**Mini digital servo for model helicopters**

**Who and why**
- Pilots of mid-size electric helicopters need a fast, strong servo for the swashplate or tail. It must fit frames they already own.
- We plan 3,000 a year.

**Performance at 7.4 V**
- Stall torque 0.83 N m; 0.28 N m held steadily
- Speed 770 degrees a second, travel 60 degrees each way
- At most 1 degree of play at the arm
- About 16 W drawn at stall

**Power and signal**
- 6.0 to 8.4 V from the receiver
- Pulses of 1520 µs at neutral, 333 Hz
- Three-way receiver plug for 0.64 mm square pins at 2.54 mm pitch

**What it must fit**
- Frame cut-out 35.5 x 15.5 mm
- Four grooved rubber bushes, pushed in from the ends: neck 4.2 mm, groove 1.6 mm, on 42.5 x 7.8 mm
- Output axis on the long centre line, 8.8 mm from the middle of the cut-out; lead at the same end
- Standard arms: 25-tooth spline, 5.92 mm across, M3 screw, link 15 mm from the axis

**Size and mass**
- At most 22 mm below the mounting face
- At most 38 mm from the underside to the top of the output
- At most 45 g with the lead

**Use**
- Dry-weather flying up to 40 °C, with grass dust and constant vibration
- A blocked link must not burn out or break the servo
- A workshop can replace stripped gears without unsoldering

**Cost**
- Factory cost at most €45
- Tooling at most €12,000 in total

## Design

**Fitting 155:1 into a 15 mm case**

The cut-out leaves me a case of 35 x 15 mm. With 0.8 mm walls, the inside is 33.4 x 13.4 mm, so no gear can be much over 13 mm across.

The motor comes first. A brushless one would need three half-bridges and rotor sensing, which the €45 doesn't invite. A coreless brushed motor, 12 mm across and 13 long, turns at 20,200 rpm and has a light rotor for quick reversals. It gives 8.4 mN m at 2.4 A, or 3.5 mN m per amp. Behind the lead and driver I count on 7.6 mN m. At 770 degrees a second the output turns at 128 rpm, so the ratio must be a little under 158. Laying the motor down would save only 1 mm of height and cost a right-angle mesh, so it stands upright.

Three meshes would need about 5.4:1 each. A 12-tooth output pinion of module 0.4 would then want a 64-tooth wheel, 26 mm across. Four meshes fit: 8:39, 9:38, 12:35 and 12:31, together 155:1. On separate axes in a row they would need 8.7 + 3 x 7.05 mm of centres plus the end radii, 42 mm in all. I therefore fold the train back and forth between two axes, one of them the motor's own. The first three pairs each total 47 teeth at module 0.3, so they share a centre distance of 7.05 mm, and one hob cuts six gears. The last mesh has module 0.4 and a 3 mm face.

The second gear has to spin directly above the motor pinion. A tower on the gear deck bridges the pinion and carries the short pin, with a window for the first wheel. The second wheel is a bell that reaches down over this tower, which saves height.

A hob can't cut a small pinion close beside a larger wheel, so each compound gear is a pinion with a ground spigot pressed into its wheel. The pinions are shifted by +0.5 module. That nearly removes undercut, and it leaves 0.37 mm of wall round the bore of the 9-tooth pinion.

**What a stall does**

The driver limits current to 2.2 A, or 7.7 mN m. With fresh grease and 0.79 efficiency, the output sees 7.7 x 155 x 0.79, about 0.95 N m. I size everything for that.

The last mesh carries about 160 N and the one before it 78 N. I estimate 1,690 MPa on the flanks of the last mesh, so the loaded gears are 16MnCr5, case-hardened. The first mesh carries 7 N, so I chose a brass pinion on an unhardened stainless wheel there; their flank pressure has still to be worked out.

The long pin takes both large forces. As a simple beam over 8 mm it sees 90 N x 4.1 mm = 370 N mm, or 1,100 MPa at 1.5 mm diameter. Only hardened pins will do, and needle rollers are cheap ones. They are pressed into the deck. Their upper ends slip into bronze inserts in the cover, which they also dowel.

The output runs in two ball bearings. The upper one has a 6 mm bore, so it passes over the 5.92 mm spline; its flange sits inside the cover and holds the shaft in. The lower one, 4 x 9 x 2.5 mm, sits inside the output gear on a spindle of the deck. A link at 15 mm pushes 0.95 / 0.015 = 63 N at the spline, and the teeth push 163 N. With 7.28 mm between bearing centres, the lower one takes up to 126 + 31 = 157 N and the upper up to 37 + 94 = 131 N, at different arm angles. Each is good for about 220 N standing.

If the link drives past its travel, a lug under the output gear meets a rib on the deck at 75 degrees. The force is 0.95 N m / 5.15 mm = 185 N on 0.64 mm², or 290 MPa. That is past the yield of 6061-T6, so the deck is 7075-T6.

A potentiometer under the deck senses the angle; a magnetic encoder would cost more. Its shaft rises through the spindle into an acetal coupler whose ribs are crushed on assembly, so the sensor has no play. The coupler also keeps shaft loads off the track.

**Heat, case and wiring**

The winding has 7.4 / 2.4 = 3.1 ohms. After half a second at the limit, the controller falls back to 0.75 A, which should still give 0.28 N m and makes 0.75² x 3.1 = 1.7 W. A plastic case would trap that. The motor sits instead in a close seat of an aluminium middle case with five cooling grooves.

Casting would need three dies, which would take most of the tooling money, and the seats would still have to be machined. At 3,000 a year I mill the two covers and the middle case from 6061-T6, and the deck from its 7075-T6. Only the coupler and the silicone grommet need moulds.

The deck is 1.5 mm thick in a 1.4 mm rebate, so four long M1.6 screws clamp it between cover and middle case. This leaves an open line of 0.1 mm at the upper seam.

The board lies under the motor, whose tags are soldered straight into it. The driver loses 2.2² x 0.24 = 1.2 W at the limit. It hangs over a thermal pad, squeezed from 1.75 to 1.5 mm against the bottom cover. Three sensor wires, each 23 mm long, run in loops, so the board can be lifted for soldering. The lead's three cores leave through the grommet, which the bottom cover squeezes onto them.

**Building and opening it**

The first gear slides sideways under the tower before the pins are pressed in. Motor and sensor are screwed to the deck, each with unevenly placed holes so that it goes on one way. The deck drops into the middle case. Then come the thrust washers, the second gear, the output at neutral, the third gear, a shim picked for end play, and the cover. The servo is turned over for the board, grommet, pad, bottom cover and case screws. Every screw gets thread locker.

A new motor pinion can only be pressed on with the shaft's far end supported. With both covers, the pad, the output and the second and third gears off, and the motor's two screws out, the deck lifts away with the first gear and the sensor. The motor stays in the middle case, soldered to the board. The deck then stands on its long edge beside the pinion, which puts the sensor's tags 17 mm from their holes in the board. Wires of 15 mm would do for soldering but wouldn't reach that far, hence the 23 mm. A 0.9 mm support pin reaches the shaft through a 1.6 mm hole in the board and the motor's open back.

**Against the brief**

- Stall torque: at the lowest efficiency, 7.6 mN m x 155 x 0.7 gives 0.825 N m, a hair under 0.83. There is no margin, so it is to be tested; if the efficiency isn't at least 0.705, the motor must be stronger.
- Speed: 20,200 rpm / 155 is 782 degrees a second before drag. I expect 770; to be tested.
- Steady 0.28 N m: 0.75 A x 3.5 x 155 x 0.7 gives 0.285 N m, too close to call on an estimated efficiency. In still air, at 10 W/m²K, 1.7 W over 0.0041 m² warms the case by about 40 K, so holding it at 40 °C is to be tested. The winding runs hotter, and its resistance rises; its temperature must be worked out from the motor maker's data.
- Travel: met, 60 degrees with stops at 75.
- Play: the last mesh alone gives 0.02 mm at 6.3 mm, 0.18 degrees. I estimate 0.5 in all at the drawn sizes; to be tested.
- Power: met, 7.4 V x 2.2 A = 16 W. The plug is rated 3 A.
- Supply, pulses and plug: the parts are chosen for them; signal behaviour is to be tested.
- Cut-out: the 35 x 15 mm case passes 35.5 x 15.5 mm. The soft grommet stands 3.3 mm out of one end, so the servo must be tipped in lead end first; to be tried in a frame.
- Bushes, output position and arm spline: met, with 4.2 mm eyes in 1.6 mm lugs on 42.5 x 7.8 mm, the axis 8.8 mm off the middle, 25 teeth over 5.92 mm and M3.
- Depth and height: met, 19.9 of 22 mm and 34.3 of 38 mm.
- Mass: estimated at 39 g, to be weighed.
- Dust and vibration: to be tested. The upper bearing is sealed and the lead has its grommet, but the seams have no seals and the upper one is 0.1 mm open; if dust gets in, it needs a gasket.
- Blocked link: the current limit, fall-back and stop are sized for a steady stall; to be tested. The running rotor's blow when the link or the lug stops dead must still be worked out for teeth, pins and stop.
- Gear replacement: met for the output, second and third gears, which lift out once the top cover is off. The first needs its pin drawn and one pressed in again; whether the seat still holds is to be tried. The motor pinion can be reached and supported with the motor still soldered, as the 23 mm wires span the 17 mm to the standing deck. Only 0.3 mm is free under the old pinion for a forked puller, so drawing it off is to be tried; failing that, the pinion must be shorter underneath.
- Cost and tooling: not costed; quotes are needed before release. The brushed motor, potentiometer, shared hob and bought pins serve them, and the milled case saves dies. Milling, and lapping three gear bores at the bench for the small play, work against the €45; whether it bears them stays open.

design.py (build123d, millimetres) builds the pieces and their assembly, and ends with product, the parts list, where each made piece names the folder of its shop programs. Its other words: bodies: what moves as one, the first standing still; joins: how the copies of a body hold; joints: a tree, each at 0 in the pose drawn; couples: gears, screws, belts and cables; cables: drawn only; order: each copy with the way it comes from, and how far; show: about six seconds of the product at work; yearly: how many are made in a year; spec: the ratings, loads, sizes and flows of such a product; drives: what moves each axis; tools: tool points with their payload; tolerances: datums, sizes and fits that matter, by piece. Part 1 of 2:

FILE: design.py
"""Mini high-voltage digital helicopter servo: 35 x 15 aluminium case, coreless motor, four spur meshes, 25-tooth spline."""

import math

from build123d import *


# Case
LENGTH, WIDTH, CORNER_R = 35, 15, 1.5
BOTTOM_H, MIDDLE_H, COVER_H = 2, 15.5, 12
SEAM_Z = BOTTOM_H + MIDDLE_H
SEAM_BREAK = 0.15  # edge break each side of a seam
LEAD_IN, SMALL_LEAD_IN = 0.3, 0.2  # the small one where the wall is thin or the mating piece has the full one
SPIGOT_PLAY, DECK_PLAY = 0.03, 0.04  # a side: deck and bottom cover in the middle case; deck in the top cover, which the gear pins dowel
DECK_NIP = 0.1  # the deck is so much thicker than its rebate is deep, so the case screws clamp it
WALL = 0.8
SCREW_X, SCREW_Y = 15.2, 5.2  # case screws
SCREW_D, SCREW_PITCH, SCREW_L, SCREW_CLEAR, TAP_DRILL_D = 1.6, 0.35, 22, 1.8, 1.25
SCREW_PLACES = [(sx * SCREW_X, sy * SCREW_Y) for sx, sy in ((-1, -1), (1, -1), (1, 1), (-1, 1))]
POST = 18.2  # x + y along the slanted face of each screw post
POCKET_R = 2.1

# Gear train: module, pinion teeth, wheel teeth, face width of the wheel
MESH_1, MESH_2, MESH_3, MESH_4 = (0.3, 8, 39, 0.8), (0.3, 9, 38, 1.2), (0.3, 12, 35, 2), (0.4, 12, 31, 3)
PRESSURE_ANGLE = 20
BACKLASH, MOTOR_BACKLASH = 0.01, 0.03  # off each gear's teeth; more off the first wheel's, whose play hardly reaches the output
SHIFT, TOPPING = 0.5, 0.1  # in modules: + on pinions and - on wheels; the pinions' tips are turned down for a land
OUTPUT_SHIFT = -0.25  # thicker teeth and rim on the output gear, and wider centres for the third wheel
OUTPUT_X = -8.8
PIN_B_X = OUTPUT_X + MESH_4[0] * ((MESH_4[1] + MESH_4[2]) / 2 + SHIFT + OUTPUT_SHIFT)
MOTOR_X = PIN_B_X + MESH_1[0] * (MESH_1[1] + MESH_1[2]) / 2  # the motor and pin C
TRAVEL, STOP_ANGLE = 60, 75  # commanded, and to the stops, each way
PIN_D, PIN_B_L, PIN_C_L = 1.5, 10.8, 6.8
PIN_SEAT_D, PIN_B_SUNK, PIN_C_SUNK = 1.49, 1.3, 1.4  # the pins are pressed home in blind seats of the deck, and dowel the cover
PIN_DRILL_D, POINT_H, PIN_IN_POINT = 1.4, 0.42, 0.15  # a pin's chamfered end stops in the cone of the drill's point
GEAR_BORE = 1.508  # lapped; with the teeth's backlash the output has 0.5 degrees of play
GEAR_REAM_D, GEAR_BORE_OVER = 1.49, 0.016  # reamed before hardening, which leaves the lap its stock; the most that a lapped bore is over size
END_PLAY, GEAR_BREAK = 0.05, 0.1
PRESS_2, PRESS_3, PRESS_4, PRESS_BAND = 0.022, 0.018, 0.022, "js6"  # on the diameter, of the second, third and fourth pinion in its wheel; spigots and inserts are held about their drawn size
MOTOR_PINION_L = 1.5  # its bore has the shaft's size: only the knurl's crests bite, so the thin brass ring isn't stretched
PINION_2_L, WHEEL_1_BORE, SPIGOT_2_L = 1.45, 2.2, 0.95
PINION_3_L, WHEEL_2_BORE, SPIGOT_3_L = 2.4, 3, 1.5
PINION_4_L, WHEEL_3_BORE, SPIGOT_4_L = 3.15, 4, 2.2
BELL_D, BELL_H, BELL_BORE, BELL_DEPTH = 6.9, 4.35, 5.7, 2.9
WASHER_BORE, WASHER_D, WASHER_T = 1.55, 2.2, 0.1  # thrust washers under the second and third gear
INSERT_D, INSERT_L, INSERT_FLANGE_D, INSERT_FLANGE_T = 2.5, 1.5, 3.3, 0.2
INSERT_SEAT_L, INSERT_DRILL_D, INSERT_DRILL_L = 1.1, 2.4, 1.6  # reamed, and drilled
INSERT_BORE, INSERT_PRESS = 1.51, 0.015  # the press closes the bore by 0.007, so the cover still slips onto the pins

# Output: the spline is the 25T servo standard, 5.92 over the teeth, for an M3 arm screw
SPLINE_TEETH, SPLINE_D, SPLINE_ROOT_D, SPLINE_LAND, SPLINE_L, SPLINE_BREAK = 25, 5.92, 5.3, 0.15, 4, 0.4
ARM_SCREW_D, ARM_SCREW_PITCH, ARM_THREAD_L, ARM_DRILL_D, ARM_DRILL_L, ARM_SINK_D = 3, 0.5, 5, 2.5, 6.5, 3.6
OUTPUT_L = 14.1
RUNOUT_D, RUNOUT_W = 5.2, 0.4  # groove behind the spline, where its broach runs out
SHOULDER_D, SHOULDER_TOP = 6.3, 6.8
SKIRT_D, SKIRT_H = 11, 1.4  # carries the lower bearing below the teeth, so that the upper one shares their force
RELIEF_D, RELIEF_DEPTH = 6.4, 2.7  # clears the lower bearing's inner ring
KEY_W, KEY_R, KEY_NOSE_R, KEY_DEPTH = 3.8, 1.05, 1.6, 2  # square socket with two rounder corners, which takes the sensor coupler one way only
STOP_OUT = 1.05  # the stop lug under the skirt
COUPLER_H, COUPLER_PLAY, CRUSH, CRUSH_R, CRUSH_Y = 1.9, 0.05, 0.045, 0.3, 0.5  # a side: its walls stand clear and its ribs are crushed

# Bearings: MF106-2RS above, 618/4 below; each bears 220 N standing, and takes 160 N at most from stall on a 15 mm arm
UPPER_BORE, UPPER_D, UPPER_W, UPPER_RACE_D, UPPER_RING_D, SEAL_SUNK = 6, 10, 3, 8.6, 6.6, 0.1
FLANGE_D, FLANGE_T = 11.2, 0.6
LOWER_BORE, LOWER_D, LOWER_W, LOWER_RACE_D, LOWER_RING_D, CAGE_SUNK = 4, 9, 2.5, 7.6, 5.3, 0.2
RACE_GAP, RING_BREAK = 0.04, 0.1
UPPER_SEAT_D, LOWER_SEAT_D = UPPER_D - 0.012, LOWER_D - 0.012  # the outer rings are pressed in
JOURNAL_D, SPINDLE_D = UPPER_BORE - 0.006, LOWER_BORE - 0.01  # the inner rings slip on, so nothing is pressed through the balls
SHIM_BORE, SHIM_D, SHIM_T, OUTPUT_PLAY = 6.02, 7, 0.2, 0.03  # the shim is picked from 0.05 to 0.35 thick, for an end play of 0.01 to 0.06

# Top cover
LUG_SPAN, LUG_Z, LUG_T, LUG_R, LUG_BREAK = 48.5, 2.3, 1.6, 1, 0.2
LUG_BREAK_X = 18.9  # the lugs' edge break runs out short of the wall
EYE_X, EYE_Y, EYE_D, EYE_SLOT = 21.25, 3.9, 4.2, 2
BEVEL_H, BEVEL_ANGLE = 0.3, 30
TAPER_X, TAPER_ANGLE, NOSE_X, NOSE_R = -3.5, 8.5, 14.6, 2.8  # where the top narrows, and its round end
FLANK_H = 4.6  # the 45 degree flank runs out within this height
BOSS_D, BOSS_H, BOSS_BREAK = 12.5, 0.6, 0.4
LABEL_X, LABEL_L, LABEL_W, LABEL_DEPTH = 4.4, 11.8, 8, 0.3
LABEL_R = 0.55
REBATE_R, GEAR_ROOM_H, LEDGE, CEILING_R, FLANGE_SEAT_D = 1.1, 7.5, 0.8, 6.1, 11.4
COVER_THREAD_L, COVER_DRILL_L = 5.1, 6.2

# Middle case
GROOVES, GROOVE_Z, GROOVE_PITCH, GROOVE_W = 5, 2.8, 2.3, 1.2
GROOVE_DEPTH, FIN_DEPTH = 0.3, 0.7  # all round, and between the screw posts
FIN_SIDE, FIN_END, FIN_RUNOUT_R = 10.8, 3.2, 4  # half lengths at full depth
SEAT_D = 12.05
POCKET_X, POCKET_Y, END_POCKET_Y, SADDLE_DEPTH = 16, 5.9, 3.2, 1
TRAY_X, TRAY_Y, TRAY_R, TRAY_DEPTH = 13.5, 6.6, 1.1, 2.2  # the board's recess
HEADROOM_X, HEADROOM_DEPTH = 12.8, 0.4  # the board bears on its bare rim only
BAY_X, BAY_Y = 16.6, 3.5  # room for the grommet's flange

# Bottom cover
BOTTOM_BREAK = 0.4
LIP_H, FLOOR_T = 0.6, 1.1
LIP_RELIEF_L = 12  # the middle of each long side has no lip, which clears the resonator at the board's edge
CASE_HEAD_D, CASE_HEAD_H, HEAD_SEAT_D, HEAD_SEAT_DEPTH = 3.2, 1.3, 3.4, 1.35

# Gear deck
DECK_T, DECK_SPIGOT_H = 1.5, 0.8
SPIGOT_END_X, SPIGOT_NOSE_Y, MOTOR_GAP = -2, 1.2, 0.05  # the spigot's nose is the floor of pin B's seat
STUB_D, STUB_H, STUB_SEAT_H = 5, 1.2, 2.4  # the boss under the lower bearing
STUB_BORE, STUB_CORE_D, STUB_CORE_H = 2.2, 3.15, 1.7
TOWER_D, TOWER_H, TOWER_BORE, TOWER_ROOM_H, WINDOW_X = 5.4, 3.9, 3.62, 2.8, 0.8
STOP_RIB_H, STOP_RIB_Y = 1.05, 5.8
POT_POST_D, POT_POST_H, POT_THREAD_L, POT_ROOM_D = 2.8, 3, 3.2, 8.2
DECK_SCREW_L, DECK_HEAD_D, DECK_HEAD_H = 3, 2.5, 0.9  # M1.6, for motor and potentiometer

# Motor
MOTOR_D, MOTOR_L, MOTOR_SHAFT_D, MOTOR_SHAFT_OUT = 12, 13, 1, 2.6
KNURL_D, KNURL_L = 1.02, 1  # over the crests of the shaft's straight knurl, which is drawn plain
MOTOR_NOSE_D, MOTOR_NOSE_H, MOTOR_THREAD_L = 3.6, 0.8, 2.2
MOTOR_SCREW_R, MOTOR_SCREW_ANGLE = 4.25, 70  # the two holes aren't opposite, so the motor goes on one way, with its plus tag at +y
ROTOR_D, ROTOR_L, ROTOR_SUNK = 10, 8.5, 2.8
TAG_Y, TAG_W, TAG_T, TAG_L, TAG_HOLE = 5, 0.8, 0.3, 1.7, 1

# Potentiometer
POT_D, POT_H, POT_EAR_T, POT_EAR_HOLE, POT_BUSH_D, POT_BUSH_H = 8, 3.6, 0.6, 1.7, 3.1, 1.5
POT_EARS_X = (-5.6, 6.2)  # unequal, so it goes on one way
POT_SHAFT_D, POT_SHAFT_OUT, POT_FLAT_X, POT_FLAT_L = 2, 7.2, -0.5, 1.9  # one flat, toward the stop lug at mid-track
POT_TAG_PITCH, POT_TAG_Y, POT_TAG_L = 1.7, 3, 1.2

# Board and thermal pad
BOARD_L, BOARD_W, BOARD_T, BOARD_R = 26.6, 12.8, 0.8, 1
SUPPORT_HOLE = 1.6  # behind the motor's shaft, which is supported through it while a new pinion is pressed on
LEAD_PAD_X, LEAD_PAD_PITCH, POT_WIRE_Y, POT_WIRE_HOLE, POT_WIRE_D, POT_WIRE_BEND = -11.5, 1.7, 4.9, 0.6, 0.7, 2.1
DRIVER_X, DRIVER_BODY, DRIVER_H = 3.5, 2, 0.8  # WSON-8
PAD_X, PAD_Y, PAD_T, PAD_NOTCH_X, PAD_NOTCH_Y, PAD_NOTCH_R = 12.6, 5.7, 1.75, -10, 2.6, 0.5

# Grommet, lead and plug
WIRE_D = 1.2
GROMMET_L, GROMMET_W, GROMMET_H, GROMMET_R, GROMMET_TAPER = 3.3, 6.4, 2.8, 0.5, 2
PIP_D, PIP_H = 1.6, 0.15
NECK_W, NECK_SQUEEZE, FLANGE_L = 5.2, 0.3, 1.1
PLUG_L, PLUG_W, PLUG_H, PLUG_PITCH, PLUG_KEY = 14, 8, 2.7, 2.54, 0.7  # JR servo plug for 0.64 square pins at 2.54
LEAD_L, LEAD_ANGLE = 62, 5.5

# Heights in the product
DECK_TOP_Z = SEAM_Z + DECK_T
COVER_Z, REBATE_DEPTH = SEAM_Z + DECK_NIP, DECK_T - DECK_NIP
PINION_2_Z = DECK_TOP_Z + END_PLAY
WASHER_B_Z, WASHER_C_Z = PINION_2_Z + SPIGOT_2_L + PINION_2_L, DECK_TOP_Z + TOWER_H
PINION_4_Z, PINION_3_Z = WASHER_B_Z + WASHER_T + END_PLAY, WASHER_C_Z + WASHER_T + END_PLAY
INSERT_Z = PINION_4_Z + PINION_4_L + SPIGOT_4_L + END_PLAY
OUTPUT_Z = DECK_TOP_Z + STUB_H
UPPER_Z = OUTPUT_Z + SHOULDER_TOP + SHIM_T + OUTPUT_PLAY
BOARD_Z = BOTTOM_H + TRAY_DEPTH - BOARD_T
LEAD_Z = BOTTOM_H + TRAY_DEPTH / 2
POT_Z = SEAM_Z - POT_H
CEILING_H, FLANGE_SEAT_H = INSERT_Z + INSERT_FLANGE_T - COVER_Z, UPPER_Z + FLANGE_T - COVER_Z
POT_SCREW_PLACES = [(OUTPUT_X + x, 0) for x in POT_EARS_X]
MOTOR_HOLES = [(MOTOR_SCREW_R * math.cos(math.radians(MOTOR_SCREW_ANGLE)), side * MOTOR_SCREW_R * math.sin(math.radians(MOTOR_SCREW_ANGLE))) for side in (-1, 1)]
MOTOR_SCREW_PLACES = [(MOTOR_X + x, y) for x, y in MOTOR_HOLES]
PIN_SEATS = [(PIN_B_X, DECK_T, PIN_B_SUNK - PIN_IN_POINT), (MOTOR_X, DECK_T + TOWER_H, PIN_C_SUNK - PIN_IN_POINT)]  # x, the mouth's height in the deck, depth
BASE = (Align.CENTER, Align.CENTER, Align.MIN)
HANG = (Align.CENTER, Align.CENTER, Align.MAX)


def box_corners(x0, x1, half, r):
    """Corners (x, y, radius) of a rectangle about the centre plane, anticlockwise."""
    return [(x0, -half, r), (x1, -half, r), (x1, half, r), (x0, half, r)]


def mirrored(near):
    """A whole outline from its corners on the -y side."""
    return near + [(x, -y, r) for x, y, r in reversed(near)]


def taper_y(x):
    """Half width of the top cover's shoulder where it narrows."""
    return WIDTH / 2 - (x - TAPER_X) * math.tan(math.radians(TAPER_ANGLE))


INNER_X, INNER_Y = LENGTH / 2 - WALL, WIDTH / 2 - WALL
BODY = box_corners(-LENGTH / 2, LENGTH / 2, WIDTH / 2, CORNER_R)
LUGS = box_corners(-LUG_SPAN / 2, LUG_SPAN / 2, WIDTH / 2, LUG_R)
SHOULDER = mirrored([(-LENGTH / 2, -WIDTH / 2, CORNER_R), (TAPER_X, -WIDTH / 2, 0), (NOSE_X, -taper_y(NOSE_X), NOSE_R)])
WEDGE = mirrored([(-LENGTH / 2, -taper_y(-LENGTH / 2), 0), (NOSE_X, -taper_y(NOSE_X), NOSE_R)])
LABEL = box_corners(LABEL_X - LABEL_L / 2, LABEL_X + LABEL_L / 2, LABEL_W / 2, LABEL_R)
REBATE = box_corners(-INNER_X, INNER_X, INNER_Y, REBATE_R)
GEAR_ROOM = mirrored([(OUTPUT_X - INNER_Y, -INNER_Y, INNER_Y), (POST - INNER_Y, -INNER_Y, POCKET_R), (INNER_X - LEDGE, INNER_X - LEDGE - POST, POCKET_R)])
CEILING = box_corners(OUTPUT_X - CEILING_R, MOTOR_X + CEILING_R, CEILING_R, CEILING_R)
POT_POCKET = mirrored([(-POCKET_X, POCKET_X - POST, POCKET_R), (POCKET_Y - POST, -POCKET_Y, POCKET_R), (MOTOR_X - MOTOR_D / 2 - WALL, -POCKET_Y, POCKET_R)])
DECK_SPIGOT = mirrored(POT_POCKET[:2] + [(SPIGOT_END_X, -POCKET_Y, POCKET_R), (MOTOR_X - MOTOR_D / 2 - MOTOR_GAP + SPIGOT_PLAY, -SPIGOT_NOSE_Y, POCKET_R)])
SADDLE = box_corners(SPIGOT_END_X - POCKET_R, MOTOR_X, END_POCKET_Y, POCKET_R)
KEY = mirrored([(-KEY_W / 2, -KEY_W / 2, KEY_R), (KEY_W / 2, -KEY_W / 2, KEY_NOSE_R)])
END_POCKET = box_corners(MOTOR_X, POCKET_X, END_POCKET_Y, POCKET_R)
TRAY = box_corners(-TRAY_X, TRAY_X, TRAY_Y, TRAY_R)
HEADROOM = box_corners(-HEADROOM_X, HEADROOM_X, POCKET_Y, POCKET_R)
BAY = box_corners(-BAY_X, -TRAY_X + 2 * TRAY_R, BAY_Y, TRAY_R)
WELL = box_corners(-TRAY_X + WALL, TRAY_X - WALL, TRAY_Y - WALL, POCKET_R)
PAD = mirrored([(PAD_NOTCH_X, -PAD_NOTCH_Y, PAD_NOTCH_R), (-PAD_X, -PAD_NOTCH_Y, PAD_NOTCH_R), (-PAD_X, -PAD_Y, POCKET_R), (PAD_X, -PAD_Y, POCKET_R)])


def grown(corners, by):
    """The convex outline moved outward by a distance, or inward by a negative one."""
    out = []
    for (a, b, c) in zip(corners[-1:] + corners, corners, corners[1:] + corners[:1]):
        n, m = (Vector(q[1] - p[1], p[0] - q[0]).normalized() for p, q in ((a, b), (b, c)))
        step = (n + m) * (by / (1 + n.dot(m)))
        out.append((b[0] + step.X, b[1] + step.Y, max(b[2] + by, 0) if b[2] else 0))
    return out


def bends(corners):
    """For each corner of an outline: where its arc starts, its middle, where it ends, and its radius."""
    out = []
    for (a, b, c) in zip(corners[-1:] + corners, corners, corners[1:] + corners[:1]):
        at, r = Vector(b[:2]), b[2]
        back, on = (Vector(a[:2]) - at).normalized(), (Vector(c[:2]) - at).normalized()
        half = math.acos(back.dot(on)) / 2
        out.append((at + back * (r / math.tan(half)), at + (back + on).normalized() * (r / math.sin(half) - r), at + on * (r / math.tan(half)), r))
    return out


def outline(corners, z=0):
    """Sketch of an outline with rounded corners, at a height."""
    arcs = bends(corners)
    with BuildSketch(Plane.XY.offset(z)) as sketch:
        with BuildLine():
            for (start, middle, end, r), following in zip(arcs, arcs[1:] + arcs[:1]):
                if r:
                    ThreePointArc(start, middle, end)
                if (following[0] - end).length > 1e-6:
                    Line(end, following[0])
        make_face()
    return sketch.sketch


def polar(r, angle):
    return (r * math.cos(angle), r * math.sin(angle))


def tip_d(module, count, shift):
    return module * (count + 2 + 2 * shift - 2 * TOPPING * (shift > 0))


def teeth(module, count, shift, z=0, backlash=BACKLASH):
    """Sketch of an involute spur gear with a tooth on +x."""
    pressure = math.radians(PRESSURE_ANGLE)
    pitch_r, tip_r = module * count / 2, tip_d(module, count, shift) / 2
    base_r, root_r = pitch_r * math.cos(pressure), pitch_r + (shift - 1.25) * module
    involute = lambda angle: math.tan(angle) - angle
    thick = module * (math.pi / 2 + 2 * shift * math.tan(pressure)) - backlash
    half = lambda r: thick / (2 * pitch_r) + involute(pressure) - involute(math.acos(min(base_r / r, 1)))
    foot_r = max(base_r, root_r)
    radii = (foot_r, foot_r + 0.4 * (tip_r - foot_r), tip_r)
    step = math.tau / count
    with BuildLine() as tooth:
        for side in (-1, 1):
            ThreePointArc(*(polar(r, side * half(r)) for r in radii))
            if foot_r > root_r:
                Line(*(polar(r, side * half(foot_r)) for r in (root_r, foot_r)))
        ThreePointArc(*(polar(tip_r, side * half(tip_r)) for side in (-1, 0, 1)))
        ThreePointArc(*(polar(root_r, turn) for turn in (half(foot_r), step / 2, step - half(foot_r))))
    with BuildSketch(Plane.XY.offset(z)) as sketch:
        make_face([edge.rotate(Axis.Z, k * 360 / count) for k in range(count) for edge in tooth.edges()])
    return sketch.sketch


def section(points):
    """Sketch of a turned piece's half section from (diameter, z) points."""
    with BuildSketch(Plane.XZ) as sketch:
        Polygon(*((d / 2, z) for d, z in points), align=None)
    return sketch.sketch


def circles(part, d, z):
    """The circular edges of that diameter at that height."""
    return part.edges().filter_by(GeomType.CIRCLE).filter_by(lambda e: abs(2 * e.radius - d) < 1e-3 and abs(e.arc_center.Z - z) < 1e-3)


def face_at(part, z):
    """The largest level face at that height."""
    return part.faces().filter_by(Plane.XY).filter_by(lambda f: abs(f.center().Z - z) < 1e-3).sort_by(SortBy.AREA)[-1]


def lug_plate():
    """Both lugs, each with two open eyes for rubber bushes."""
    with BuildPart() as lugs:
        extrude(outline(LUGS, LUG_Z), LUG_T)
        with BuildSketch(Plane.XY.offset(LUG_Z)):
            with GridLocations(2 * EYE_X, 2 * EYE_Y, 2, 2):
                Circle(EYE_D / 2)
            with GridLocations(LUG_SPAN, 2 * EYE_Y, 2, 2):
                Rectangle(LUG_SPAN - 2 * EYE_X, EYE_SLOT)
        extrude(amount=LUG_T, mode=Mode.SUBTRACT)
        chamfer(face_at(lugs, LUG_Z + LUG_T).edges(), LUG_BREAK)
        with Locations((0, 0, LUG_Z)):
            Box(2 * LUG_BREAK_X, WIDTH, LUG_T, align=BASE)
    return lugs.part


def make_top_cover():
    shoulder_z = COVER_H - BEVEL_H
    with BuildPart() as cover:
        extrude(outline(grown(WEDGE, FLANK_H), shoulder_z - FLANK_H), FLANK_H, taper=45)
        extrude(outline(BODY), shoulder_z - FLANK_H)
        extrude(outline(BODY), shoulder_z, mode=Mode.INTERSECT)
        chamfer(face_at(cover, 0).edges(), SEAM_BREAK)
        extrude(outline(SHOULDER, shoulder_z), BEVEL_H, taper=90 - BEVEL_ANGLE)
        with Locations((OUTPUT_X, 0, COVER_H)):
            Cylinder(BOSS_D / 2, BOSS_H, align=BASE)
        chamfer(circles(cover, BOSS_D, COVER_H + BOSS_H), BOSS_BREAK)
        extrude(outline(LABEL, COVER_H), -LABEL_DEPTH, mode=Mode.SUBTRACT)
        add(lug_plate())

        # Rebate for the deck, gear room, and the seats of bearing and pin inserts
        extrude(outline(REBATE), REBATE_DEPTH, mode=Mode.SUBTRACT)
        chamfer(face_at(cover, 0).inner_wires()[0].edges(), LEAD_IN)
        extrude(outline(GEAR_ROOM), GEAR_ROOM_H, mode=Mode.SUBTRACT)
        extrude(outline(CEILING), CEILING_H, mode=Mode.SUBTRACT)
        with Locations((OUTPUT_X, 0, 0)):
            Cylinder(FLANGE_SEAT_D / 2, FLANGE_SEAT_H, align=BASE, mode=Mode.SUBTRACT)
            Hole(UPPER_SEAT_D / 2)
        with Locations((PIN_B_X, 0, CEILING_H), (MOTOR_X, 0, CEILING_H)):
            Cylinder(INSERT_D / 2, INSERT_SEAT_L, align=BASE, mode=Mode.SUBTRACT)
            Cylinder(INSERT_DRILL_D / 2, INSERT_DRILL_L, align=BASE, mode=Mode.SUBTRACT)
        chamfer(circles(cover, UPPER_SEAT_D, FLANGE_SEAT_H), LEAD_IN)
        chamfer(circles(cover, INSERT_D, CEILING_H), SMALL_LEAD_IN)

        # Tapped holes for the case screws, in the floor of the rebate
        with Locations((0, 0, REBATE_DEPTH)), Locations(*SCREW_PLACES):
            Cylinder(SCREW_D / 2, COVER_THREAD_L, align=BASE, mode=Mode.SUBTRACT)
            Cylinder(TAP_DRILL_D / 2, COVER_DRILL_L, align=BASE, mode=Mode.SUBTRACT)
    return cover.part


def make_middle_case():
    with BuildPart() as case:
        extrude(outline(BODY), MIDDLE_H)
        chamfer(case.edges().filter_by(Plane.XY), SEAM_BREAK)

        # Cooling grooves: shallow all round, deeper between the screw posts
        with BuildSketch(*(Plane.XY.offset(GROOVE_Z + k * GROOVE_PITCH) for k in range(GROOVES))):
            Rectangle(LENGTH + 2, WIDTH + 2)
            RectangleRounded(LENGTH - 2 * GROOVE_DEPTH, WIDTH - 2 * GROOVE_DEPTH, CORNER_R - GROOVE_DEPTH, mode=Mode.SUBTRACT)
            with GridLocations(0, WIDTH + 2 * (FIN_RUNOUT_R - FIN_DEPTH), 1, 2):
                SlotCenterToCenter(2 * FIN_SIDE, 2 * FIN_RUNOUT_R)
            with GridLocations(LENGTH + 2 * (FIN_RUNOUT_R - FIN_DEPTH), 0, 2, 1):
                SlotCenterToCenter(2 * FIN_END, 2 * FIN_RUNOUT_R, rotation=90)
        extrude(amount=GROOVE_W, mode=Mode.SUBTRACT)

        # Motor seat, sensor pocket, a saddle in the wall between them for the deck's spigot, and screw holes
        with Locations((MOTOR_X, 0)):
            Hole(SEAT_D / 2)
        chamfer(circles(case, SEAT_D, MIDDLE_H), LEAD_IN)
        extrude(outline(POT_POCKET), MIDDLE_H, mode=Mode.SUBTRACT)
        chamfer(case.edges(Select.LAST).group_by(Axis.Z)[-1], LEAD_IN)
        extrude(outline(END_POCKET), MIDDLE_H, mode=Mode.SUBTRACT)
        extrude(outline(SADDLE, MIDDLE_H), -SADDLE_DEPTH, mode=Mode.SUBTRACT)
        with Locations(*SCREW_PLACES):
            Hole(SCREW_CLEAR / 2)

        # Recess for the board, and the grommet's bay and notch
        extrude(outline(TRAY), TRAY_DEPTH, mode=Mode.SUBTRACT)
        extrude(outline(HEADROOM), TRAY_DEPTH + HEADROOM_DEPTH, mode=Mode.SUBTRACT)
        extrude(outline(BAY), TRAY_DEPTH, mode=Mode.SUBTRACT)
        with Locations((-LENGTH / 2, 0)):
            Box(NECK_W, NECK_W, TRAY_DEPTH, align=BASE, mode=Mode.SUBTRACT)
    return case.part


def make_bottom_cover():
    with BuildPart() as cover:
        extrude(outline(BODY), BOTTOM_H)
        chamfer(face_at(cover, 0).edges(), BOTTOM_BREAK)
        chamfer(face_at(cover, BOTTOM_H).edges(), SEAM_BREAK)

        # Locating lip with a gap for the lead at each end, so that it fits either way round; well for the board's parts, and seats of the screw heads
        extrude(outline(grown(TRAY, -SPIGOT_PLAY), BOTTOM_H), LIP_H)
        chamfer(face_at(cover, BOTTOM_H + LIP_H).edges(), LEAD_IN)
        extrude(outline(WELL, FLOOR_T), BOTTOM_H + LIP_H, mode=Mode.SUBTRACT)
        with Locations((0, 0, BOTTOM_H)), GridLocations(2 * TRAY_X, 0, 2, 1):
            Box(NECK_W, NECK_W, LIP_H, align=BASE, mode=Mode.SUBTRACT)
        with Locations((0, 0, BOTTOM_H)):
            Box(LIP_RELIEF_L, WIDTH, LIP_H, align=BASE, mode=Mode.SUBTRACT)
        with Locations(*SCREW_PLACES):
            Hole(SCREW_CLEAR / 2)
            Cylinder(HEAD_SEAT_D / 2, HEAD_SEAT_DEPTH, align=BASE, mode=Mode.SUBTRACT)
    return cover.part


def make_gear_deck():
    with BuildPart() as deck:  # milled, so that it holds the gear centres and bears the stall force
        extrude(outline(grown(REBATE, -DECK_PLAY)), DECK_T)
        chamfer(face_at(deck, DECK_T).edges(), LEAD_IN)

        # Boss for the lower bearing, with the rib that stops the output; behind the rib there is no room for the output's lug
        with BuildSketch(Plane.XY.offset(DECK_T)) as foot:
            with Locations((OUTPUT_X, 0)):
                Circle(STUB_D / 2)
                Rectangle(STUB_D / 2, 2 * STOP_RIB_Y, align=(Align.MIN, Align.CENTER))
            fillet(foot.vertices().filter_by(lambda corner: abs(abs(corner.Y) - STUB_D / 2) < 1e-3), POCKET_R)
        extrude(amount=STOP_RIB_H)
        with Locations((OUTPUT_X, 0, DECK_T)):
            Cylinder(STUB_D / 2, STUB_H, align=BASE)
            Cylinder(SPINDLE_D / 2, STUB_H + STUB_SEAT_H, align=BASE)
        chamfer(circles(deck, SPINDLE_D, DECK_T + STUB_H + STUB_SEAT_H), LEAD_IN)

        # Tower that bridges the motor pinion and carries pin C, with its window for the first wheel
        with Locations((MOTOR_X, 0, DECK_T)):
            Cylinder(TOWER_D / 2, TOWER_H, align=BASE)
            with Locations((-WINDOW_X - TOWER_D / 2, 0)):
                Box(TOWER_D, TOWER_D, TOWER_ROOM_H - DECK_T, align=BASE, mode=Mode.SUBTRACT)
        with Locations((MOTOR_X, 0)):
            Cylinder(TOWER_BORE / 2, TOWER_ROOM_H, align=BASE, mode=Mode.SUBTRACT)
        with Locations(*MOTOR_SCREW_PLACES, *SCREW_PLACES):
            Hole(SCREW_CLEAR / 2)

        # Spigot that locates it in the middle case, with a lead-in along each side
        extrude(outline(grown(DECK_SPIGOT, -SPIGOT_PLAY)), -DECK_SPIGOT_H)
        with BuildSketch(Plane.YZ), Locations((0, -DECK_SPIGOT_H)), GridLocations(2 * (POCKET_Y - SPIGOT_PLAY), 0, 2, 1):
            RegularPolygon(LEAD_IN, 4)
        extrude(amount=INNER_X, both=True, mode=Mode.SUBTRACT)

        # Blind seats of the gear pins
        for x, mouth, depth in PIN_SEATS:
            with Locations((x, 0, mouth)):
                Cylinder(PIN_SEAT_D / 2, depth, align=HANG, mode=Mode.SUBTRACT)
                with Locations((0, 0, -depth)):
                    Cone(0, PIN_DRILL_D / 2, POINT_H, align=HANG, mode=Mode.SUBTRACT)
            chamfer(circles(deck, PIN_SEAT_D, mouth), GEAR_BREAK)

        # The potentiometer's room and tapped posts
        with Locations((OUTPUT_X, 0)):
            Cylinder(POT_ROOM_D / 2, DECK_SPIGOT_H, align=HANG, mode=Mode.SUBTRACT)
            Cylinder(STUB_CORE_D / 2, STUB_CORE_H, align=BASE, mode=Mode.SUBTRACT)
            Hole(STUB_BORE / 2)
        with Locations(*POT_SCREW_PLACES):
            Cylinder(POT_POST_D / 2, POT_POST_H, align=HANG)
            Hole(TAP_DRILL_D / 2)
            with Locations((0, 0, -POT_POST_H)):
                Cylinder(SCREW_D / 2, POT_THREAD_L, align=BASE, mode=Mode.SUBTRACT)
    return deck.part


def serration():
    """Corners of the spline: teeth with a land and 90 degree gaps between them, three corners a tooth."""
    land, step = SPLINE_LAND / SPLINE_D, math.tau / SPLINE_TEETH
    tooth = ((SPLINE_D, -land), (SPLINE_D, land), (SPLINE_ROOT_D, step / 2))
    return [polar(d / 2, k * step + turn) for k in range(SPLINE_TEETH) for d, turn in tooth]


def make_output_gear():
    module, _, count, face = MESH_4
    spline_z = OUTPUT_L - SPLINE_L
    with BuildPart() as gear:
        with BuildSketch(Plane.XY.offset(spline_z)):
            Polygon(*serration(), align=None)
        extrude(amount=SPLINE_L)
        revolve(section([(SPLINE_D - 2 * SPLINE_BREAK, OUTPUT_L), (SPLINE_D + 2 * SPLINE_BREAK, OUTPUT_L - 2 * SPLINE_BREAK), (SPLINE_D + 2 * SPLINE_BREAK, OUTPUT_L)]), Axis.Z, mode=Mode.SUBTRACT)
        extrude(teeth(module, count, OUTPUT_SHIFT, SKIRT_H), face)
        Cylinder(SKIRT_D / 2, SKIRT_H, align=BASE)
        Cylinder(SHOULDER_D / 2, SHOULDER_TOP, align=BASE)
        Cylinder(JOURNAL_D / 2, spline_z - RUNOUT_W, align=BASE)
        chamfer(circles(gear, JOURNAL_D, spline_z - RUNOUT_W), LEAD_IN)
        Cylinder(RUNOUT_D / 2, spline_z, align=BASE)
        with Locations((0, 0, OUTPUT_L)):
            Cylinder(ARM_DRILL_D / 2, ARM_DRILL_L, align=HANG, mode=Mode.SUBTRACT)
            Cylinder(ARM_SCREW_D / 2, ARM_THREAD_L, align=HANG, mode=Mode.SUBTRACT)
        chamfer(circles(gear, ARM_SCREW_D, OUTPUT_L), (ARM_SINK_D - ARM_SCREW_D) / 2)

        # Seat of the lower bearing, socket of the coupler, and the stop lug, a sector of the skirt's rim
        Cylinder(LOWER_SEAT_D / 2, LOWER_W, align=BASE, mode=Mode.SUBTRACT)
        Cylinder(RELIEF_D / 2, RELIEF_DEPTH, align=BASE, mode=Mode.SUBTRACT)
        chamfer(circles(gear, LOWER_SEAT_D, 0), LEAD_IN)
        extrude(outline(KEY, RELIEF_DEPTH), KEY_DEPTH, mode=Mode.SUBTRACT)
        lug = section([(LOWER_SEAT_D + 2 * LEAD_IN, 0), (LOWER_SEAT_D + 2 * LEAD_IN, -STOP_OUT), (SKIRT_D, -STOP_OUT), (SKIRT_D, 0)])
        revolve(lug.rotate(Axis.Z, 90 + STOP_ANGLE), Axis.Z, 2 * (90 - STOP_ANGLE))
    return gear.part


def make_motor_pinion():
    with BuildPart() as pinion:
        extrude(teeth(*MESH_1[:2], SHIFT), MOTOR_PINION_L)
        Hole(MOTOR_SHAFT_D / 2)
        chamfer(circles(pinion, MOTOR_SHAFT_D, 0), SMALL_LEAD_IN)
    return pinion.part


def spigot_pinion(mesh, length, spigot_d, spigot_l, lead_in):
    """A pinion that spins on a gear pin, standing on the spigot that is pressed into its wheel."""
    with BuildPart() as pinion:
        Cylinder(spigot_d / 2, spigot_l, align=BASE)
        extrude(teeth(*mesh[:2], SHIFT, spigot_l), length)
        Hole(GEAR_BORE / 2)
        chamfer(circles(pinion, spigot_d, 0) + circles(pinion, GEAR_BORE, 0) + circles(pinion, GEAR_BORE, spigot_l + length), lead_in)
    return pinion.part


def make_second_pinion():
    return spigot_pinion(MESH_2, PINION_2_L, WHEEL_1_BORE + PRESS_2, SPIGOT_2_L, GEAR_BREAK)


def make_third_pinion():
    return spigot_pinion(MESH_3, PINION_3_L, WHEEL_2_BORE + PRESS_3, SPIGOT_3_L, SMALL_LEAD_IN)


def make_fourth_pinion():
    return spigot_pinion(MESH_4, PINION_4_L, WHEEL_3_BORE + PRESS_4, SPIGOT_4_L, SMALL_LEAD_IN)


def plain_wheel(mesh, bore, lead_in, backlash):
    """A flat wheel."""
    module, _, count, face = mesh
    with BuildPart() as wheel:
        extrude(teeth(module, count, -SHIFT, backlash=backlash), face)
        Hole(bore / 2)
        chamfer(circles(wheel, bore, face), lead_in)
    return wheel.part


def make_first_wheel():
    return plain_wheel(MESH_1, WHEEL_1_BORE, GEAR_BREAK, MOTOR_BACKLASH)


def make_third_wheel():
    return plain_wheel(MESH_3, WHEEL_3_BORE, LEAD_IN, BACKLASH)


def make_second_wheel():
    module, _, count, face = MESH_2
    with BuildPart() as wheel:  # a bell that reaches down over the deck's tower
        extrude(teeth(module, count, -SHIFT), face)
        Cylinder(BELL_D / 2, BELL_H, align=BASE)
        Cylinder(BELL_BORE / 2, BELL_DEPTH, align=BASE, mode=Mode.SUBTRACT)
        Hole(WHEEL_2_BORE / 2)
        chamfer(circles(wheel, BELL_D, BELL_H) + circles(wheel, BELL_BORE, 0), LEAD_IN)
        chamfer(circles(wheel, WHEEL_2_BORE, BELL_H), SMALL_LEAD_IN)
    return wheel.part


def make_pin_insert():
    with BuildPart() as insert:  # a plain bush; its flange is the press stop and the gear's thrust face
        Cylinder((INSERT_D + INSERT_PRESS) / 2, INSERT_L, align=BASE)
        Cylinder(INSERT_FLANGE_D / 2, INSERT_FLANGE_T, align=BASE)
        Hole(INSERT_BORE / 2)
        chamfer(circles(insert, INSERT_D + INSERT_PRESS, INSERT_L), LEAD_IN)
        chamfer(circles(insert, INSERT_BORE, 0), SMALL_LEAD_IN)
    return insert.part


def pot_shaft_profile(play):
    """Sketch of the potentiometer's shaft with its flat, with play all round."""
    with BuildSketch() as sketch:
        Circle(POT_SHAFT_D / 2 + play)
        split(bisect_by=Plane.YZ.offset(POT_FLAT_X - play))
    return sketch.sketch


def make_sensor_coupler():
    with BuildPart() as coupler:  # keyed outside and inside; crush ribs take up the moulding's scatter, so that the sensor has no play
        extrude(outline(grown(KEY, -COUPLER_PLAY)), COUPLER_H)
        extrude(pot_shaft_profile(COUPLER_PLAY), COUPLER_H, mode=Mode.SUBTRACT)
        chamfer(face_at(coupler, COUPLER_H).outer_wire().edges() + face_at(coupler, 0).inner_wires()[0].edges(), LEAD_IN)

        # Outer ribs, tapered toward the socket's floor, and inner ones, tapered toward the shaft
        rib_l, outer, inner = COUPLER_H - 2 * LEAD_IN, KEY_W / 2 + CRUSH - CRUSH_R, CRUSH_R - CRUSH
        with Locations((outer, 0), *(place for side in (-1, 1) for place in ((-outer, side * CRUSH_Y), (-CRUSH_Y, side * outer)))):
            Cylinder(CRUSH_R, rib_l, align=BASE)
            with Locations((0, 0, rib_l)):
                Cone(CRUSH_R, CRUSH_R / 2, LEAD_IN, align=BASE)
        with Locations((0, 0, COUPLER_H)), Locations((POT_SHAFT_D / 2 + inner, 0), *((POT_FLAT_X - inner, side * CRUSH_Y) for side in (-1, 1))):
            Cylinder(CRUSH_R, rib_l, align=HANG)
            with Locations((0, 0, -rib_l)):
                Cone(CRUSH_R / 2, CRUSH_R, LEAD_IN, align=HANG)
    return coupler.part


def make_grommet():
    neck_l = LENGTH / 2 - BAY_X
    with BuildPart() as grommet:  # the case's end face lies at x = 0
        with BuildSketch(Plane.YZ):
            RectangleRounded(GROMMET_W, GROMMET_H, GROMMET_R)
        extrude(amount=-GROMMET_L, taper=GROMMET_TAPER)
        fillet(grommet.faces().sort_by(Axis.X)[0].edges(), GROMMET_R / 2)
        with Locations((-GROMMET_L / 2, 0)):
            Cylinder(PIP_D / 2, GROMMET_H / 2 + PIP_H, align=BASE)

        # Neck and flange, drawn free: the bottom cover squeezes them onto the lead, which relieves the solder joints
        with BuildSketch():
            with Locations((neck_l + TRAY_R * 1.5, 0)):
                RectangleRounded(3 * TRAY_R, 2 * BAY_Y, TRAY_R)
            split(bisect_by=Plane.YZ.offset(neck_l + FLANGE_L + SMALL_LEAD_IN), keep=Keep.BOTTOM)
            Rectangle(neck_l + FLANGE_L, NECK_W, align=(Align.MIN, Align.CENTER))
        extrude(amount=(TRAY_DEPTH + NECK_SQUEEZE) / 2, both=True)
        with BuildSketch(Plane.YZ):
            SlotOverall(3 * WIRE_D, WIRE_D)
        extrude(amount=GROMMET_L, both=True, mode=Mode.SUBTRACT)
    return grommet.part


def make_thermal_pad():
    with BuildPart() as pad:  # notched for the lead; the bottom cover squeezes it by 14 % against the motor driver
        extrude(outline(PAD), PAD_T)
    return pad.part


def make_control_board():
    with BuildPart() as board:
        with BuildSketch():
            RectangleRounded(BOARD_L, BOARD_W, BOARD_R)
        extrude(amount=BOARD_T)
        with Locations((MOTOR_X, 0)), GridLocations(0, 2 * TAG_Y, 1, 2):
            Hole(TAG_HOLE / 2)
        with Locations((MOTOR_X, 0)):
            Hole(SUPPORT_HOLE / 2)
        with Locations((OUTPUT_X, POT_WIRE_Y)), GridLocations(POT_TAG_PITCH, 0, 3, 1):
            Hole(POT_WIRE_HOLE / 2)
    return board.part


def make_motor_driver():
    with BuildPart() as chip:  # hangs under the board
        Box(DRIVER_BODY, DRIVER_BODY, DRIVER_H, align=HANG)
    return chip.part


def make_motor_can():
    with BuildPart() as can:  # front face on z = 0
        Cylinder(MOTOR_D / 2, MOTOR_L, align=HANG)
        Cylinder(MOTOR_NOSE_D / 2, MOTOR_NOSE_H, align=BASE)
        chamfer(circles(can, MOTOR_D, 0) + circles(can, MOTOR_D, -MOTOR_L) + circles(can, MOTOR_NOSE_D, MOTOR_NOSE_H), LEAD_IN)
        with Locations((0, 0, END_PLAY - ROTOR_SUNK)):
            Cylinder(ROTOR_D / 2 + 0.2, ROTOR_L + 2 * END_PLAY, align=HANG, mode=Mode.SUBTRACT)
        Hole(MOTOR_SHAFT_D / 2 + RACE_GAP / 2)  # open at the back too, where a pin supports the shaft
        with Locations(*MOTOR_HOLES):
            Cylinder(SCREW_D / 2, MOTOR_THREAD_L, align=HANG, mode=Mode.SUBTRACT)
        with Locations((0, 0, -MOTOR_L)), GridLocations(0, 2 * TAG_Y, 1, 2):
            Box(TAG_W, TAG_T, TAG_L, align=HANG)
    return can.part


def make_motor_rotor():
    with BuildPart() as rotor:
        with Locations((0, 0, MOTOR_SHAFT_OUT)):
            Cylinder(MOTOR_SHAFT_D / 2, MOTOR_SHAFT_OUT + MOTOR_L - 0.6, align=HANG)
        chamfer(circles(rotor, MOTOR_SHAFT_D, MOTOR_SHAFT_OUT), GEAR_BREAK)
        with Locations((0, 0, MOTOR_SHAFT_OUT - LEAD_IN)):
            Cylinder(KNURL_D / 2, KNURL_L, align=HANG)
        with Locations((0, 0, -ROTOR_SUNK)):
            Cylinder(ROTOR_D / 2, ROTOR_L, align=HANG)
    return rotor.part


def make_potentiometer_body():
    with BuildPart() as body:  # underside on z = 0
        Cylinder(POT_D / 2, POT_H, align=BASE)
        Cylinder(POT_BUSH_D / 2, POT_H + POT_BUSH_H, align=BASE)
        chamfer(circles(body, POT_BUSH_D, POT_H + POT_BUSH_H), LEAD_IN)
        with BuildSketch():
            SlotCenterPoint((sum(POT_EARS_X) / 2, 0), (POT_EARS_X[1], 0), POT_POST_D)
            with Locations(*((x, 0) for x in POT_EARS_X)):
                Circle(POT_EAR_HOLE / 2, mode=Mode.SUBTRACT)
        extrude(amount=POT_EAR_T)
        with Locations((0, POT_TAG_Y)), GridLocations(POT_TAG_PITCH, 0, 3, 1):
            Box(TAG_W, TAG_T, POT_TAG_L, align=HANG)
        with Locations((0, 0, POT_EAR_T)):
            Cylinder(POT_SHAFT_D / 2 + RACE_GAP / 2, POT_H + POT_BUSH_H, align=BASE, mode=Mode.SUBTRACT)
            Cylinder(POT_D / 2 - WALL, 1 + 2 * END_PLAY, align=BASE, mode=Mode.SUBTRACT)
    return body.part


def make_potentiometer_shaft():
    top = POT_H + POT_SHAFT_OUT
    with BuildPart() as shaft:  # with its wiper disc
        with Locations((0, 0, POT_EAR_T + END_PLAY)):
            Cylinder(POT_SHAFT_D / 2, top - POT_EAR_T - END_PLAY, align=BASE)
            Cylinder(POT_D / 2 - 1, 1, align=BASE)
        with Locations((POT_FLAT_X - POT_SHAFT_D / 2, 0, top)):
            Box(POT_SHAFT_D, POT_SHAFT_D, POT_FLAT_L, align=HANG, mode=Mode.SUBTRACT)
        chamfer(face_at(shaft, top).edges(), LEAD_IN)
    return shaft.part


def ring(bore, outside, width):
    with BuildPart() as race:
        Cylinder(outside / 2, width, align=BASE)
        Hole(bore / 2)
        chamfer(race.edges().filter_by(GeomType.CIRCLE), RING_BREAK)
    return race.part


def make_upper_bearing_outer_ring():
    with BuildPart() as race:
        Cylinder(UPPER_D / 2, UPPER_W, align=BASE)
        chamfer(circles(race, UPPER_D, UPPER_W), RING_BREAK)
        Cylinder(FLANGE_D / 2, FLANGE_T, align=BASE)
        Hole(UPPER_RACE_D / 2)
    return race.part


def make_upper_bearing_seals():
    with BuildPart() as seals:  # both seals and the balls between them as one ring
        with Locations((0, 0, SEAL_SUNK)):
            Cylinder(UPPER_RACE_D / 2, UPPER_W - 2 * SEAL_SUNK, align=BASE)
        Hole(UPPER_RING_D / 2 + RACE_GAP)
    return seals.part


def make_upper_bearing_inner_ring():
    return ring(UPPER_BORE, UPPER_RING_D, UPPER_W)


def make_lower_bearing_outer_ring():
    with BuildPart() as race:  # its balls and cage as one ring with it
        add(ring(LOWER_RACE_D, LOWER_D, LOWER_W))
        with Locations((0, 0, CAGE_SUNK)):
            Cylinder(LOWER_RACE_D / 2, LOWER_W - 2 * CAGE_SUNK, align=BASE)
        Hole(LOWER_RING_D / 2 + RACE_GAP)
    return race.part


def make_lower_bearing_inner_ring():
    return ring(LOWER_BORE, LOWER_RING_D, LOWER_W)


def flat_ring(bore, outside, thickness):
    with BuildPart() as washer:
        Cylinder(outside / 2, thickness, align=BASE)
        Hole(bore / 2)
    return washer.part


def make_output_shim():
    return flat_ring(SHIM_BORE, SHIM_D, SHIM_T)


def make_thrust_washer():
    return flat_ring(WASHER_BORE, WASHER_D, WASHER_T)


def pin(d, length):
    with BuildPart() as rod:
        Cylinder(d / 2, length, align=BASE)
        chamfer(rod.edges().filter_by(GeomType.CIRCLE), LEAD_IN)
    return rod.part


def make_long_gear_pin():
    return pin(PIN_D, PIN_B_L)


def make_short_gear_pin():
    return pin(PIN_D, PIN_C_L)


def pan_screw(length, head_d, head_h):
    with BuildPart() as screw:
        Cylinder(SCREW_D / 2, length, align=HANG)
        chamfer(circles(screw, SCREW_D, -length), SMALL_LEAD_IN)
        Cylinder(head_d / 2, head_h, align=BASE)
        fillet(circles(screw, head_d, head_h), head_h / 2)
        with Locations((0, 0, head_h)), PolarLocations(0, 2, angular_range=180):
            Box(head_d / 2, SCREW_D / 4, head_h * 0.6, align=HANG, mode=Mode.SUBTRACT)
    return screw.part


def make_case_screw():
    return pan_screw(SCREW_L, CASE_HEAD_D, CASE_HEAD_H)


def make_deck_screw():
    return pan_screw(DECK_SCREW_L, DECK_HEAD_D, DECK_HEAD_H)


def make_plug():
    with BuildPart() as plug:  # wires enter at x = 0; two bevelled edges key it
        Box(PLUG_L, PLUG_W, PLUG_H, align=(Align.MAX, Align.CENTER, Align.MIN))
        chamfer(plug.edges().filter_by(Axis.X).group_by(Axis.Z)[-1], PLUG_KEY)
        with Locations((-PLUG_L, 0, PLUG_H / 2)), GridLocations(0, PLUG_PITCH, 1, 3):
            Box(PLUG_L, 0.9, 0.9, mode=Mode.SUBTRACT)
        with Locations((-PLUG_L * 0.6, 0, PLUG_H)), GridLocations(0, PLUG_PITCH, 1, 3):
            Box(3, 1.4, 0.8, mode=Mode.SUBTRACT)
    return plug.part


def at(x, z, turn=0, y=0):
    return Location((x, y, z), (0, 0, turn))


def upside_down(x, z, turn=0, y=0):
    return Location((x, y, z), (180, 0, turn))

GROMMET_END_X = -LENGTH / 2 - GROMMET_L
LEAD_WAY = [-math.cos(math.radians(LEAD_ANGLE)), math.sin(math.radians(LEAD_ANGLE)), 0]
PLUG_X, PLUG_Y = GROMMET_END_X + LEAD_L * LEAD_WAY[0], LEAD_L * LEAD_WAY[1]

if __name__ == "__main__":
    insert, washer = make_pin_insert(), make_thrust_washer()
    case_screw, deck_screw = make_case_screw(), make_deck_screw()
    assembly = Compound(children=[
        at(0, BOTTOM_H) * make_middle_case(),  # Middle case-1
        at(0, COVER_Z) * make_top_cover(),  # Top cover-1
        at(0, 0) * make_bottom_cover(),  # Bottom cover-1
        *[upside_down(x, HEAD_SEAT_DEPTH, y=y) * case_screw for x, y in SCREW_PLACES],  # Case screw
        at(0, SEAM_Z) * make_gear_deck(),  # Gear deck-1
        *[at(x, INSERT_Z) * insert for x in (PIN_B_X, MOTOR_X)],  # Pin insert
        at(PIN_B_X, DECK_TOP_Z - PIN_B_SUNK) * make_long_gear_pin(),  # Long gear pin-1
        at(MOTOR_X, DECK_TOP_Z + TOWER_H - PIN_C_SUNK) * make_short_gear_pin(),  # Short gear pin-1
        *[at(x, z) * washer for x, z in ((PIN_B_X, WASHER_B_Z), (MOTOR_X, WASHER_C_Z))],  # Thrust washer
        at(MOTOR_X, SEAM_Z) * make_motor_can(),  # Motor can-1
        at(MOTOR_X, SEAM_Z) * make_motor_rotor(),  # Motor rotor-1
        *[at(x, DECK_TOP_Z, y=y) * deck_screw for x, y in MOTOR_SCREW_PLACES],  # Deck screw
        at(MOTOR_X, SEAM_Z + MOTOR_SHAFT_OUT - MOTOR_PINION_L, 180 / MESH_1[1]) * make_motor_pinion(),  # Motor pinion-1
        at(PIN_B_X, PINION_2_Z + SPIGOT_2_L - MESH_1[3]) * make_first_wheel(),  # First wheel-1
        at(PIN_B_X, PINION_2_Z) * make_second_pinion(),  # Second pinion-1
        at(MOTOR_X, PINION_3_Z + SPIGOT_3_L - BELL_H, 180 / MESH_2[2]) * make_second_wheel(),  # Second wheel-1
        at(MOTOR_X, PINION_3_Z, 180 / MESH_3[1]) * make_third_pinion(),  # Third pinion-1
        upside_down(PIN_B_X, PINION_4_Z + PINION_4_L + MESH_3[3]) * make_third_wheel(),  # Third wheel-1
        upside_down(PIN_B_X, PINION_4_Z + PINION_4_L + SPIGOT_4_L, 180 / MESH_4[1]) * make_fourth_pinion(),  # Fourth pinion-1
        at(OUTPUT_X, OUTPUT_Z) * make_output_gear(),  # Output gear-1
        at(OUTPUT_X, OUTPUT_Z + RELIEF_DEPTH + KEY_DEPTH - COUPLER_H) * make_sensor_coupler(),  # Sensor coupler-1
        at(OUTPUT_X, OUTPUT_Z) * make_lower_bearing_inner_ring(),  # Lower bearing inner ring-1
        at(OUTPUT_X, OUTPUT_Z) * make_lower_bearing_outer_ring(),  # Lower bearing outer ring-1
        at(OUTPUT_X, OUTPUT_Z + SHOULDER_TOP) * make_output_shim(),  # Output shim-1
        at(OUTPUT_X, UPPER_Z) * make_upper_bearing_inner_ring(),  # Upper bearing inner ring-1
        at(OUTPUT_X, UPPER_Z) * make_upper_bearing_outer_ring(),  # Upper bearing outer ring-1
        at(OUTPUT_X, UPPER_Z) * make_upper_bearing_seals(),  # Upper bearing seals-1
        at(OUTPUT_X, POT_Z) * make_potentiometer_body(),  # Potentiometer body-1
        at(OUTPUT_X, POT_Z) * make_potentiometer_shaft(),  # Potentiometer shaft-1
        *[upside_down(x, POT_Z, y=y) * deck_screw for x, y in POT_SCREW_PLACES],  # Deck screw
        at(0, BOARD_Z) * make_control_board(),  # Control board-1
        at(DRIVER_X, BOARD_Z) * make_motor_driver(),  # Motor driver-1
        at(0, FLOOR_T) * make_thermal_pad(),  # Thermal pad-1
        at(-LENGTH / 2, LEAD_Z) * make_grommet(),  # Grommet-1
        at(PLUG_X, 0, -LEAD_ANGLE, PLUG_Y) * make_plug(),  # Plug-1
    ])

UP, DOWN, OUT = [0, 0, 1], [0, 0, -1], [-1, 0, 0]
MOTOR = "coreless DC motor 12 x 13, knurled shaft 1, back open behind it, 7.4 V, 20200 rpm, stall 8.4 mN m at 2.4 A"
POTENTIOMETER = "servo potentiometer 8 mm, 5k linear, 220 deg between end stops, shaft 2 with one flat"
UPPER_BEARING = "flanged ball bearing MF106-2RS 6 x 10 x 3"
LOWER_BEARING = "open ball bearing 618/4 4 x 9 x 2.5"
GEAR_STEEL = "case-hardening steel 16MnCr5"
STALL_NM, STEADY_NM, SPEED = 0.83, 0.28, 770  # at 7.4 V: 7.6 mN m behind lead and driver x 155 x an efficiency of 0.7 at least; 20200 rpm / 155, less drag, in degrees a second
TOP_STALL_NM = 0.95  # at the driver's limit of 2.2 A, on any supply: 7.7 mN m x 155 x 0.79, freshly greased


def thread(male, d, pitch, start, end):
    return {"male": male, "d": d, "pitch": pitch, "from": start, "to": end}


def press_seat(d, length, *more):
    """Tolerances of a piece that is pressed into a reamed or ground bore."""
    return {"features": [{"at": [d / 2, 0, length / 2], "size": PRESS_BAND}, *more]}


def pinion_bands(spigot_d, spigot_l):
    """Tolerances of a pinion's ground spigot and lapped bore."""
    return press_seat(spigot_d, spigot_l, {"at": [0, 0, spigot_l / 2], "d": GEAR_BORE, "size": [0, GEAR_BORE_OVER]})


def lead_core(side, finish):
    """One core of the flat lead, from its pad under the board through the grommet to its socket in the plug."""
    beside = lambda along, pitch, z: [GROMMET_END_X + along * LEAD_WAY[0] + side * pitch * LEAD_WAY[1], along * LEAD_WAY[1] - side * pitch * LEAD_WAY[0], z]
    return {"d": WIRE_D, "finish": finish, "through": [
        ["frame", [LEAD_PAD_X, side * LEAD_PAD_PITCH, BOARD_Z - WIRE_D / 2], OUT],
        ["frame", [-BOARD_L / 2, side * (WIRE_D + LEAD_PAD_PITCH) / 2, BOARD_Z - WIRE_D / 2], OUT],
        ["frame", [-BAY_X + FLANGE_L, side * WIRE_D, LEAD_Z], OUT],
        ["frame", [GROMMET_END_X, side * WIRE_D, LEAD_Z], OUT],
        ["frame", beside(LEAD_L / 4, WIRE_D, LEAD_Z), LEAD_WAY],
        ["frame", beside(LEAD_L - 9, WIRE_D, PLUG_H / 2), LEAD_WAY],
        ["frame", beside(LEAD_L, PLUG_PITCH, PLUG_H / 2), LEAD_WAY]]}


def sensor_wire(side, finish):
    """From a tag of the potentiometer to its hole in the board, in a loop that lets the board be lifted out for soldering, and the deck stand beside the motor for a new pinion."""
    x, top, bottom = OUTPUT_X + side * POT_TAG_PITCH, POT_Z - POT_TAG_L, BOARD_Z + BOARD_T
    turn_y = POT_WIRE_D - POCKET_Y  # close to the far wall of the sensor pocket
    return {"d": POT_WIRE_D, "finish": finish, "through": [
        ["frame", [x, POT_TAG_Y, top], DOWN],
        ["frame", [x, POT_TAG_Y - POT_WIRE_BEND, top - POT_WIRE_BEND], [0, -1, 0]],
        ["frame", [x, turn_y + POT_WIRE_BEND, top - POT_WIRE_BEND], [0, -1, 0]],
        ["frame", [x, turn_y, (top + bottom) / 2], DOWN],
        ["frame", [x, turn_y + POT_WIRE_BEND, bottom + POT_WIRE_BEND], [0, 1, 0]],
        ["frame", [x, POT_WIRE_Y - POT_WIRE_BEND, bottom + POT_WIRE_BEND], [0, 1, 0]],
        ["frame", [x, POT_WIRE_Y, bottom], DOWN]]}


product = {
    "name": "Mini digital helicopter servo",
    "yearly": 3000,
    "pieces": {
        "Top cover": {"folder": "top_cover", "material": "aluminium 6061-T6", "finish": "#35353a anodised aluminium",
                      "threads": [thread(False, SCREW_D, SCREW_PITCH, [x, y, REBATE_DEPTH], [x, y, REBATE_DEPTH + COVER_THREAD_L]) for x, y in SCREW_PLACES]},
        "Middle case": {"folder": "middle_case", "material": "aluminium 6061-T6", "finish": "#14a0e6 anodised aluminium"},
        "Bottom cover": {"folder": "bottom_cover", "material": "aluminium 6061-T6", "finish": "#141416 anodised aluminium"},
        "Gear deck": {"folder": "gear_deck", "material": "aluminium 7075-T6", "finish": "aluminium",
                      "threads": [thread(False, SCREW_D, SCREW_PITCH, [x, y, -POT_POST_H], [x, y, POT_THREAD_L - POT_POST_H]) for x, y in POT_SCREW_PLACES]},
        "Output gear": {"folder": "output_gear", "material": GEAR_STEEL, "finish": "steel",
                        "threads": [thread(False, ARM_SCREW_D, ARM_SCREW_PITCH, [0, 0, OUTPUT_L - (ARM_SINK_D - ARM_SCREW_D) / 2], [0, 0, OUTPUT_L - ARM_THREAD_L])]},
        "Fourth pinion": {"folder": "fourth_pinion", "material": GEAR_STEEL, "finish": "steel"},
        "Third wheel": {"folder": "third_wheel", "material": GEAR_STEEL, "finish": "steel"},
        "Third pinion": {"folder": "third_pinion", "material": GEAR_STEEL, "finish": "steel"},
        "Second wheel": {"folder": "second_wheel", "material": GEAR_STEEL, "finish": "steel"},
        "Second pinion": {"folder": "second_pinion", "material": GEAR_STEEL, "finish": "steel"},
        "First wheel": {"folder": "first_wheel", "material": "stainless steel 303", "finish": "steel"},
        "Motor pinion": {"folder": "motor_pinion", "material": "brass C360", "finish": "brass"},
        "Pin insert": {"folder": "pin_insert", "material": "phosphor bronze", "finish": "bronze"},
        "Sensor coupler": {"folder": "sensor_coupler", "material": "acetal (POM)", "finish": "white plastic"},
        "Grommet": {"folder": "grommet", "material": "silicone", "finish": "black rubber"},
        "Thermal pad": {"folder": "thermal_pad", "material": "silicone", "finish": "#8fa6d8 rubber"},  # a soft, ceramic-filled grade that conducts heat
        "Control board": {"folder": "control_board", "material": "FR4", "finish": "green"},
        "Motor driver": {"bought": "H-bridge motor driver DRV8213, 11 V 4 A, with current limit, WSON-8 2 x 2", "material": "epoxy", "finish": "black plastic", "grams": 0.01},
        "Motor can": {"bought": MOTOR, "material": "steel", "finish": "nickel", "grams": 7.5,
                      "threads": [thread(False, SCREW_D, SCREW_PITCH, [x, y, 0], [x, y, -MOTOR_THREAD_L]) for x, y in MOTOR_HOLES]},
        "Motor rotor": {"bought": MOTOR, "material": "copper", "finish": "copper", "grams": 1},
        "Potentiometer body": {"bought": POTENTIOMETER, "material": "PBT-GF30", "finish": "black plastic", "grams": 0.5},
        "Potentiometer shaft": {"bought": POTENTIOMETER, "material": "stainless steel 303", "finish": "steel", "grams": 0.3},
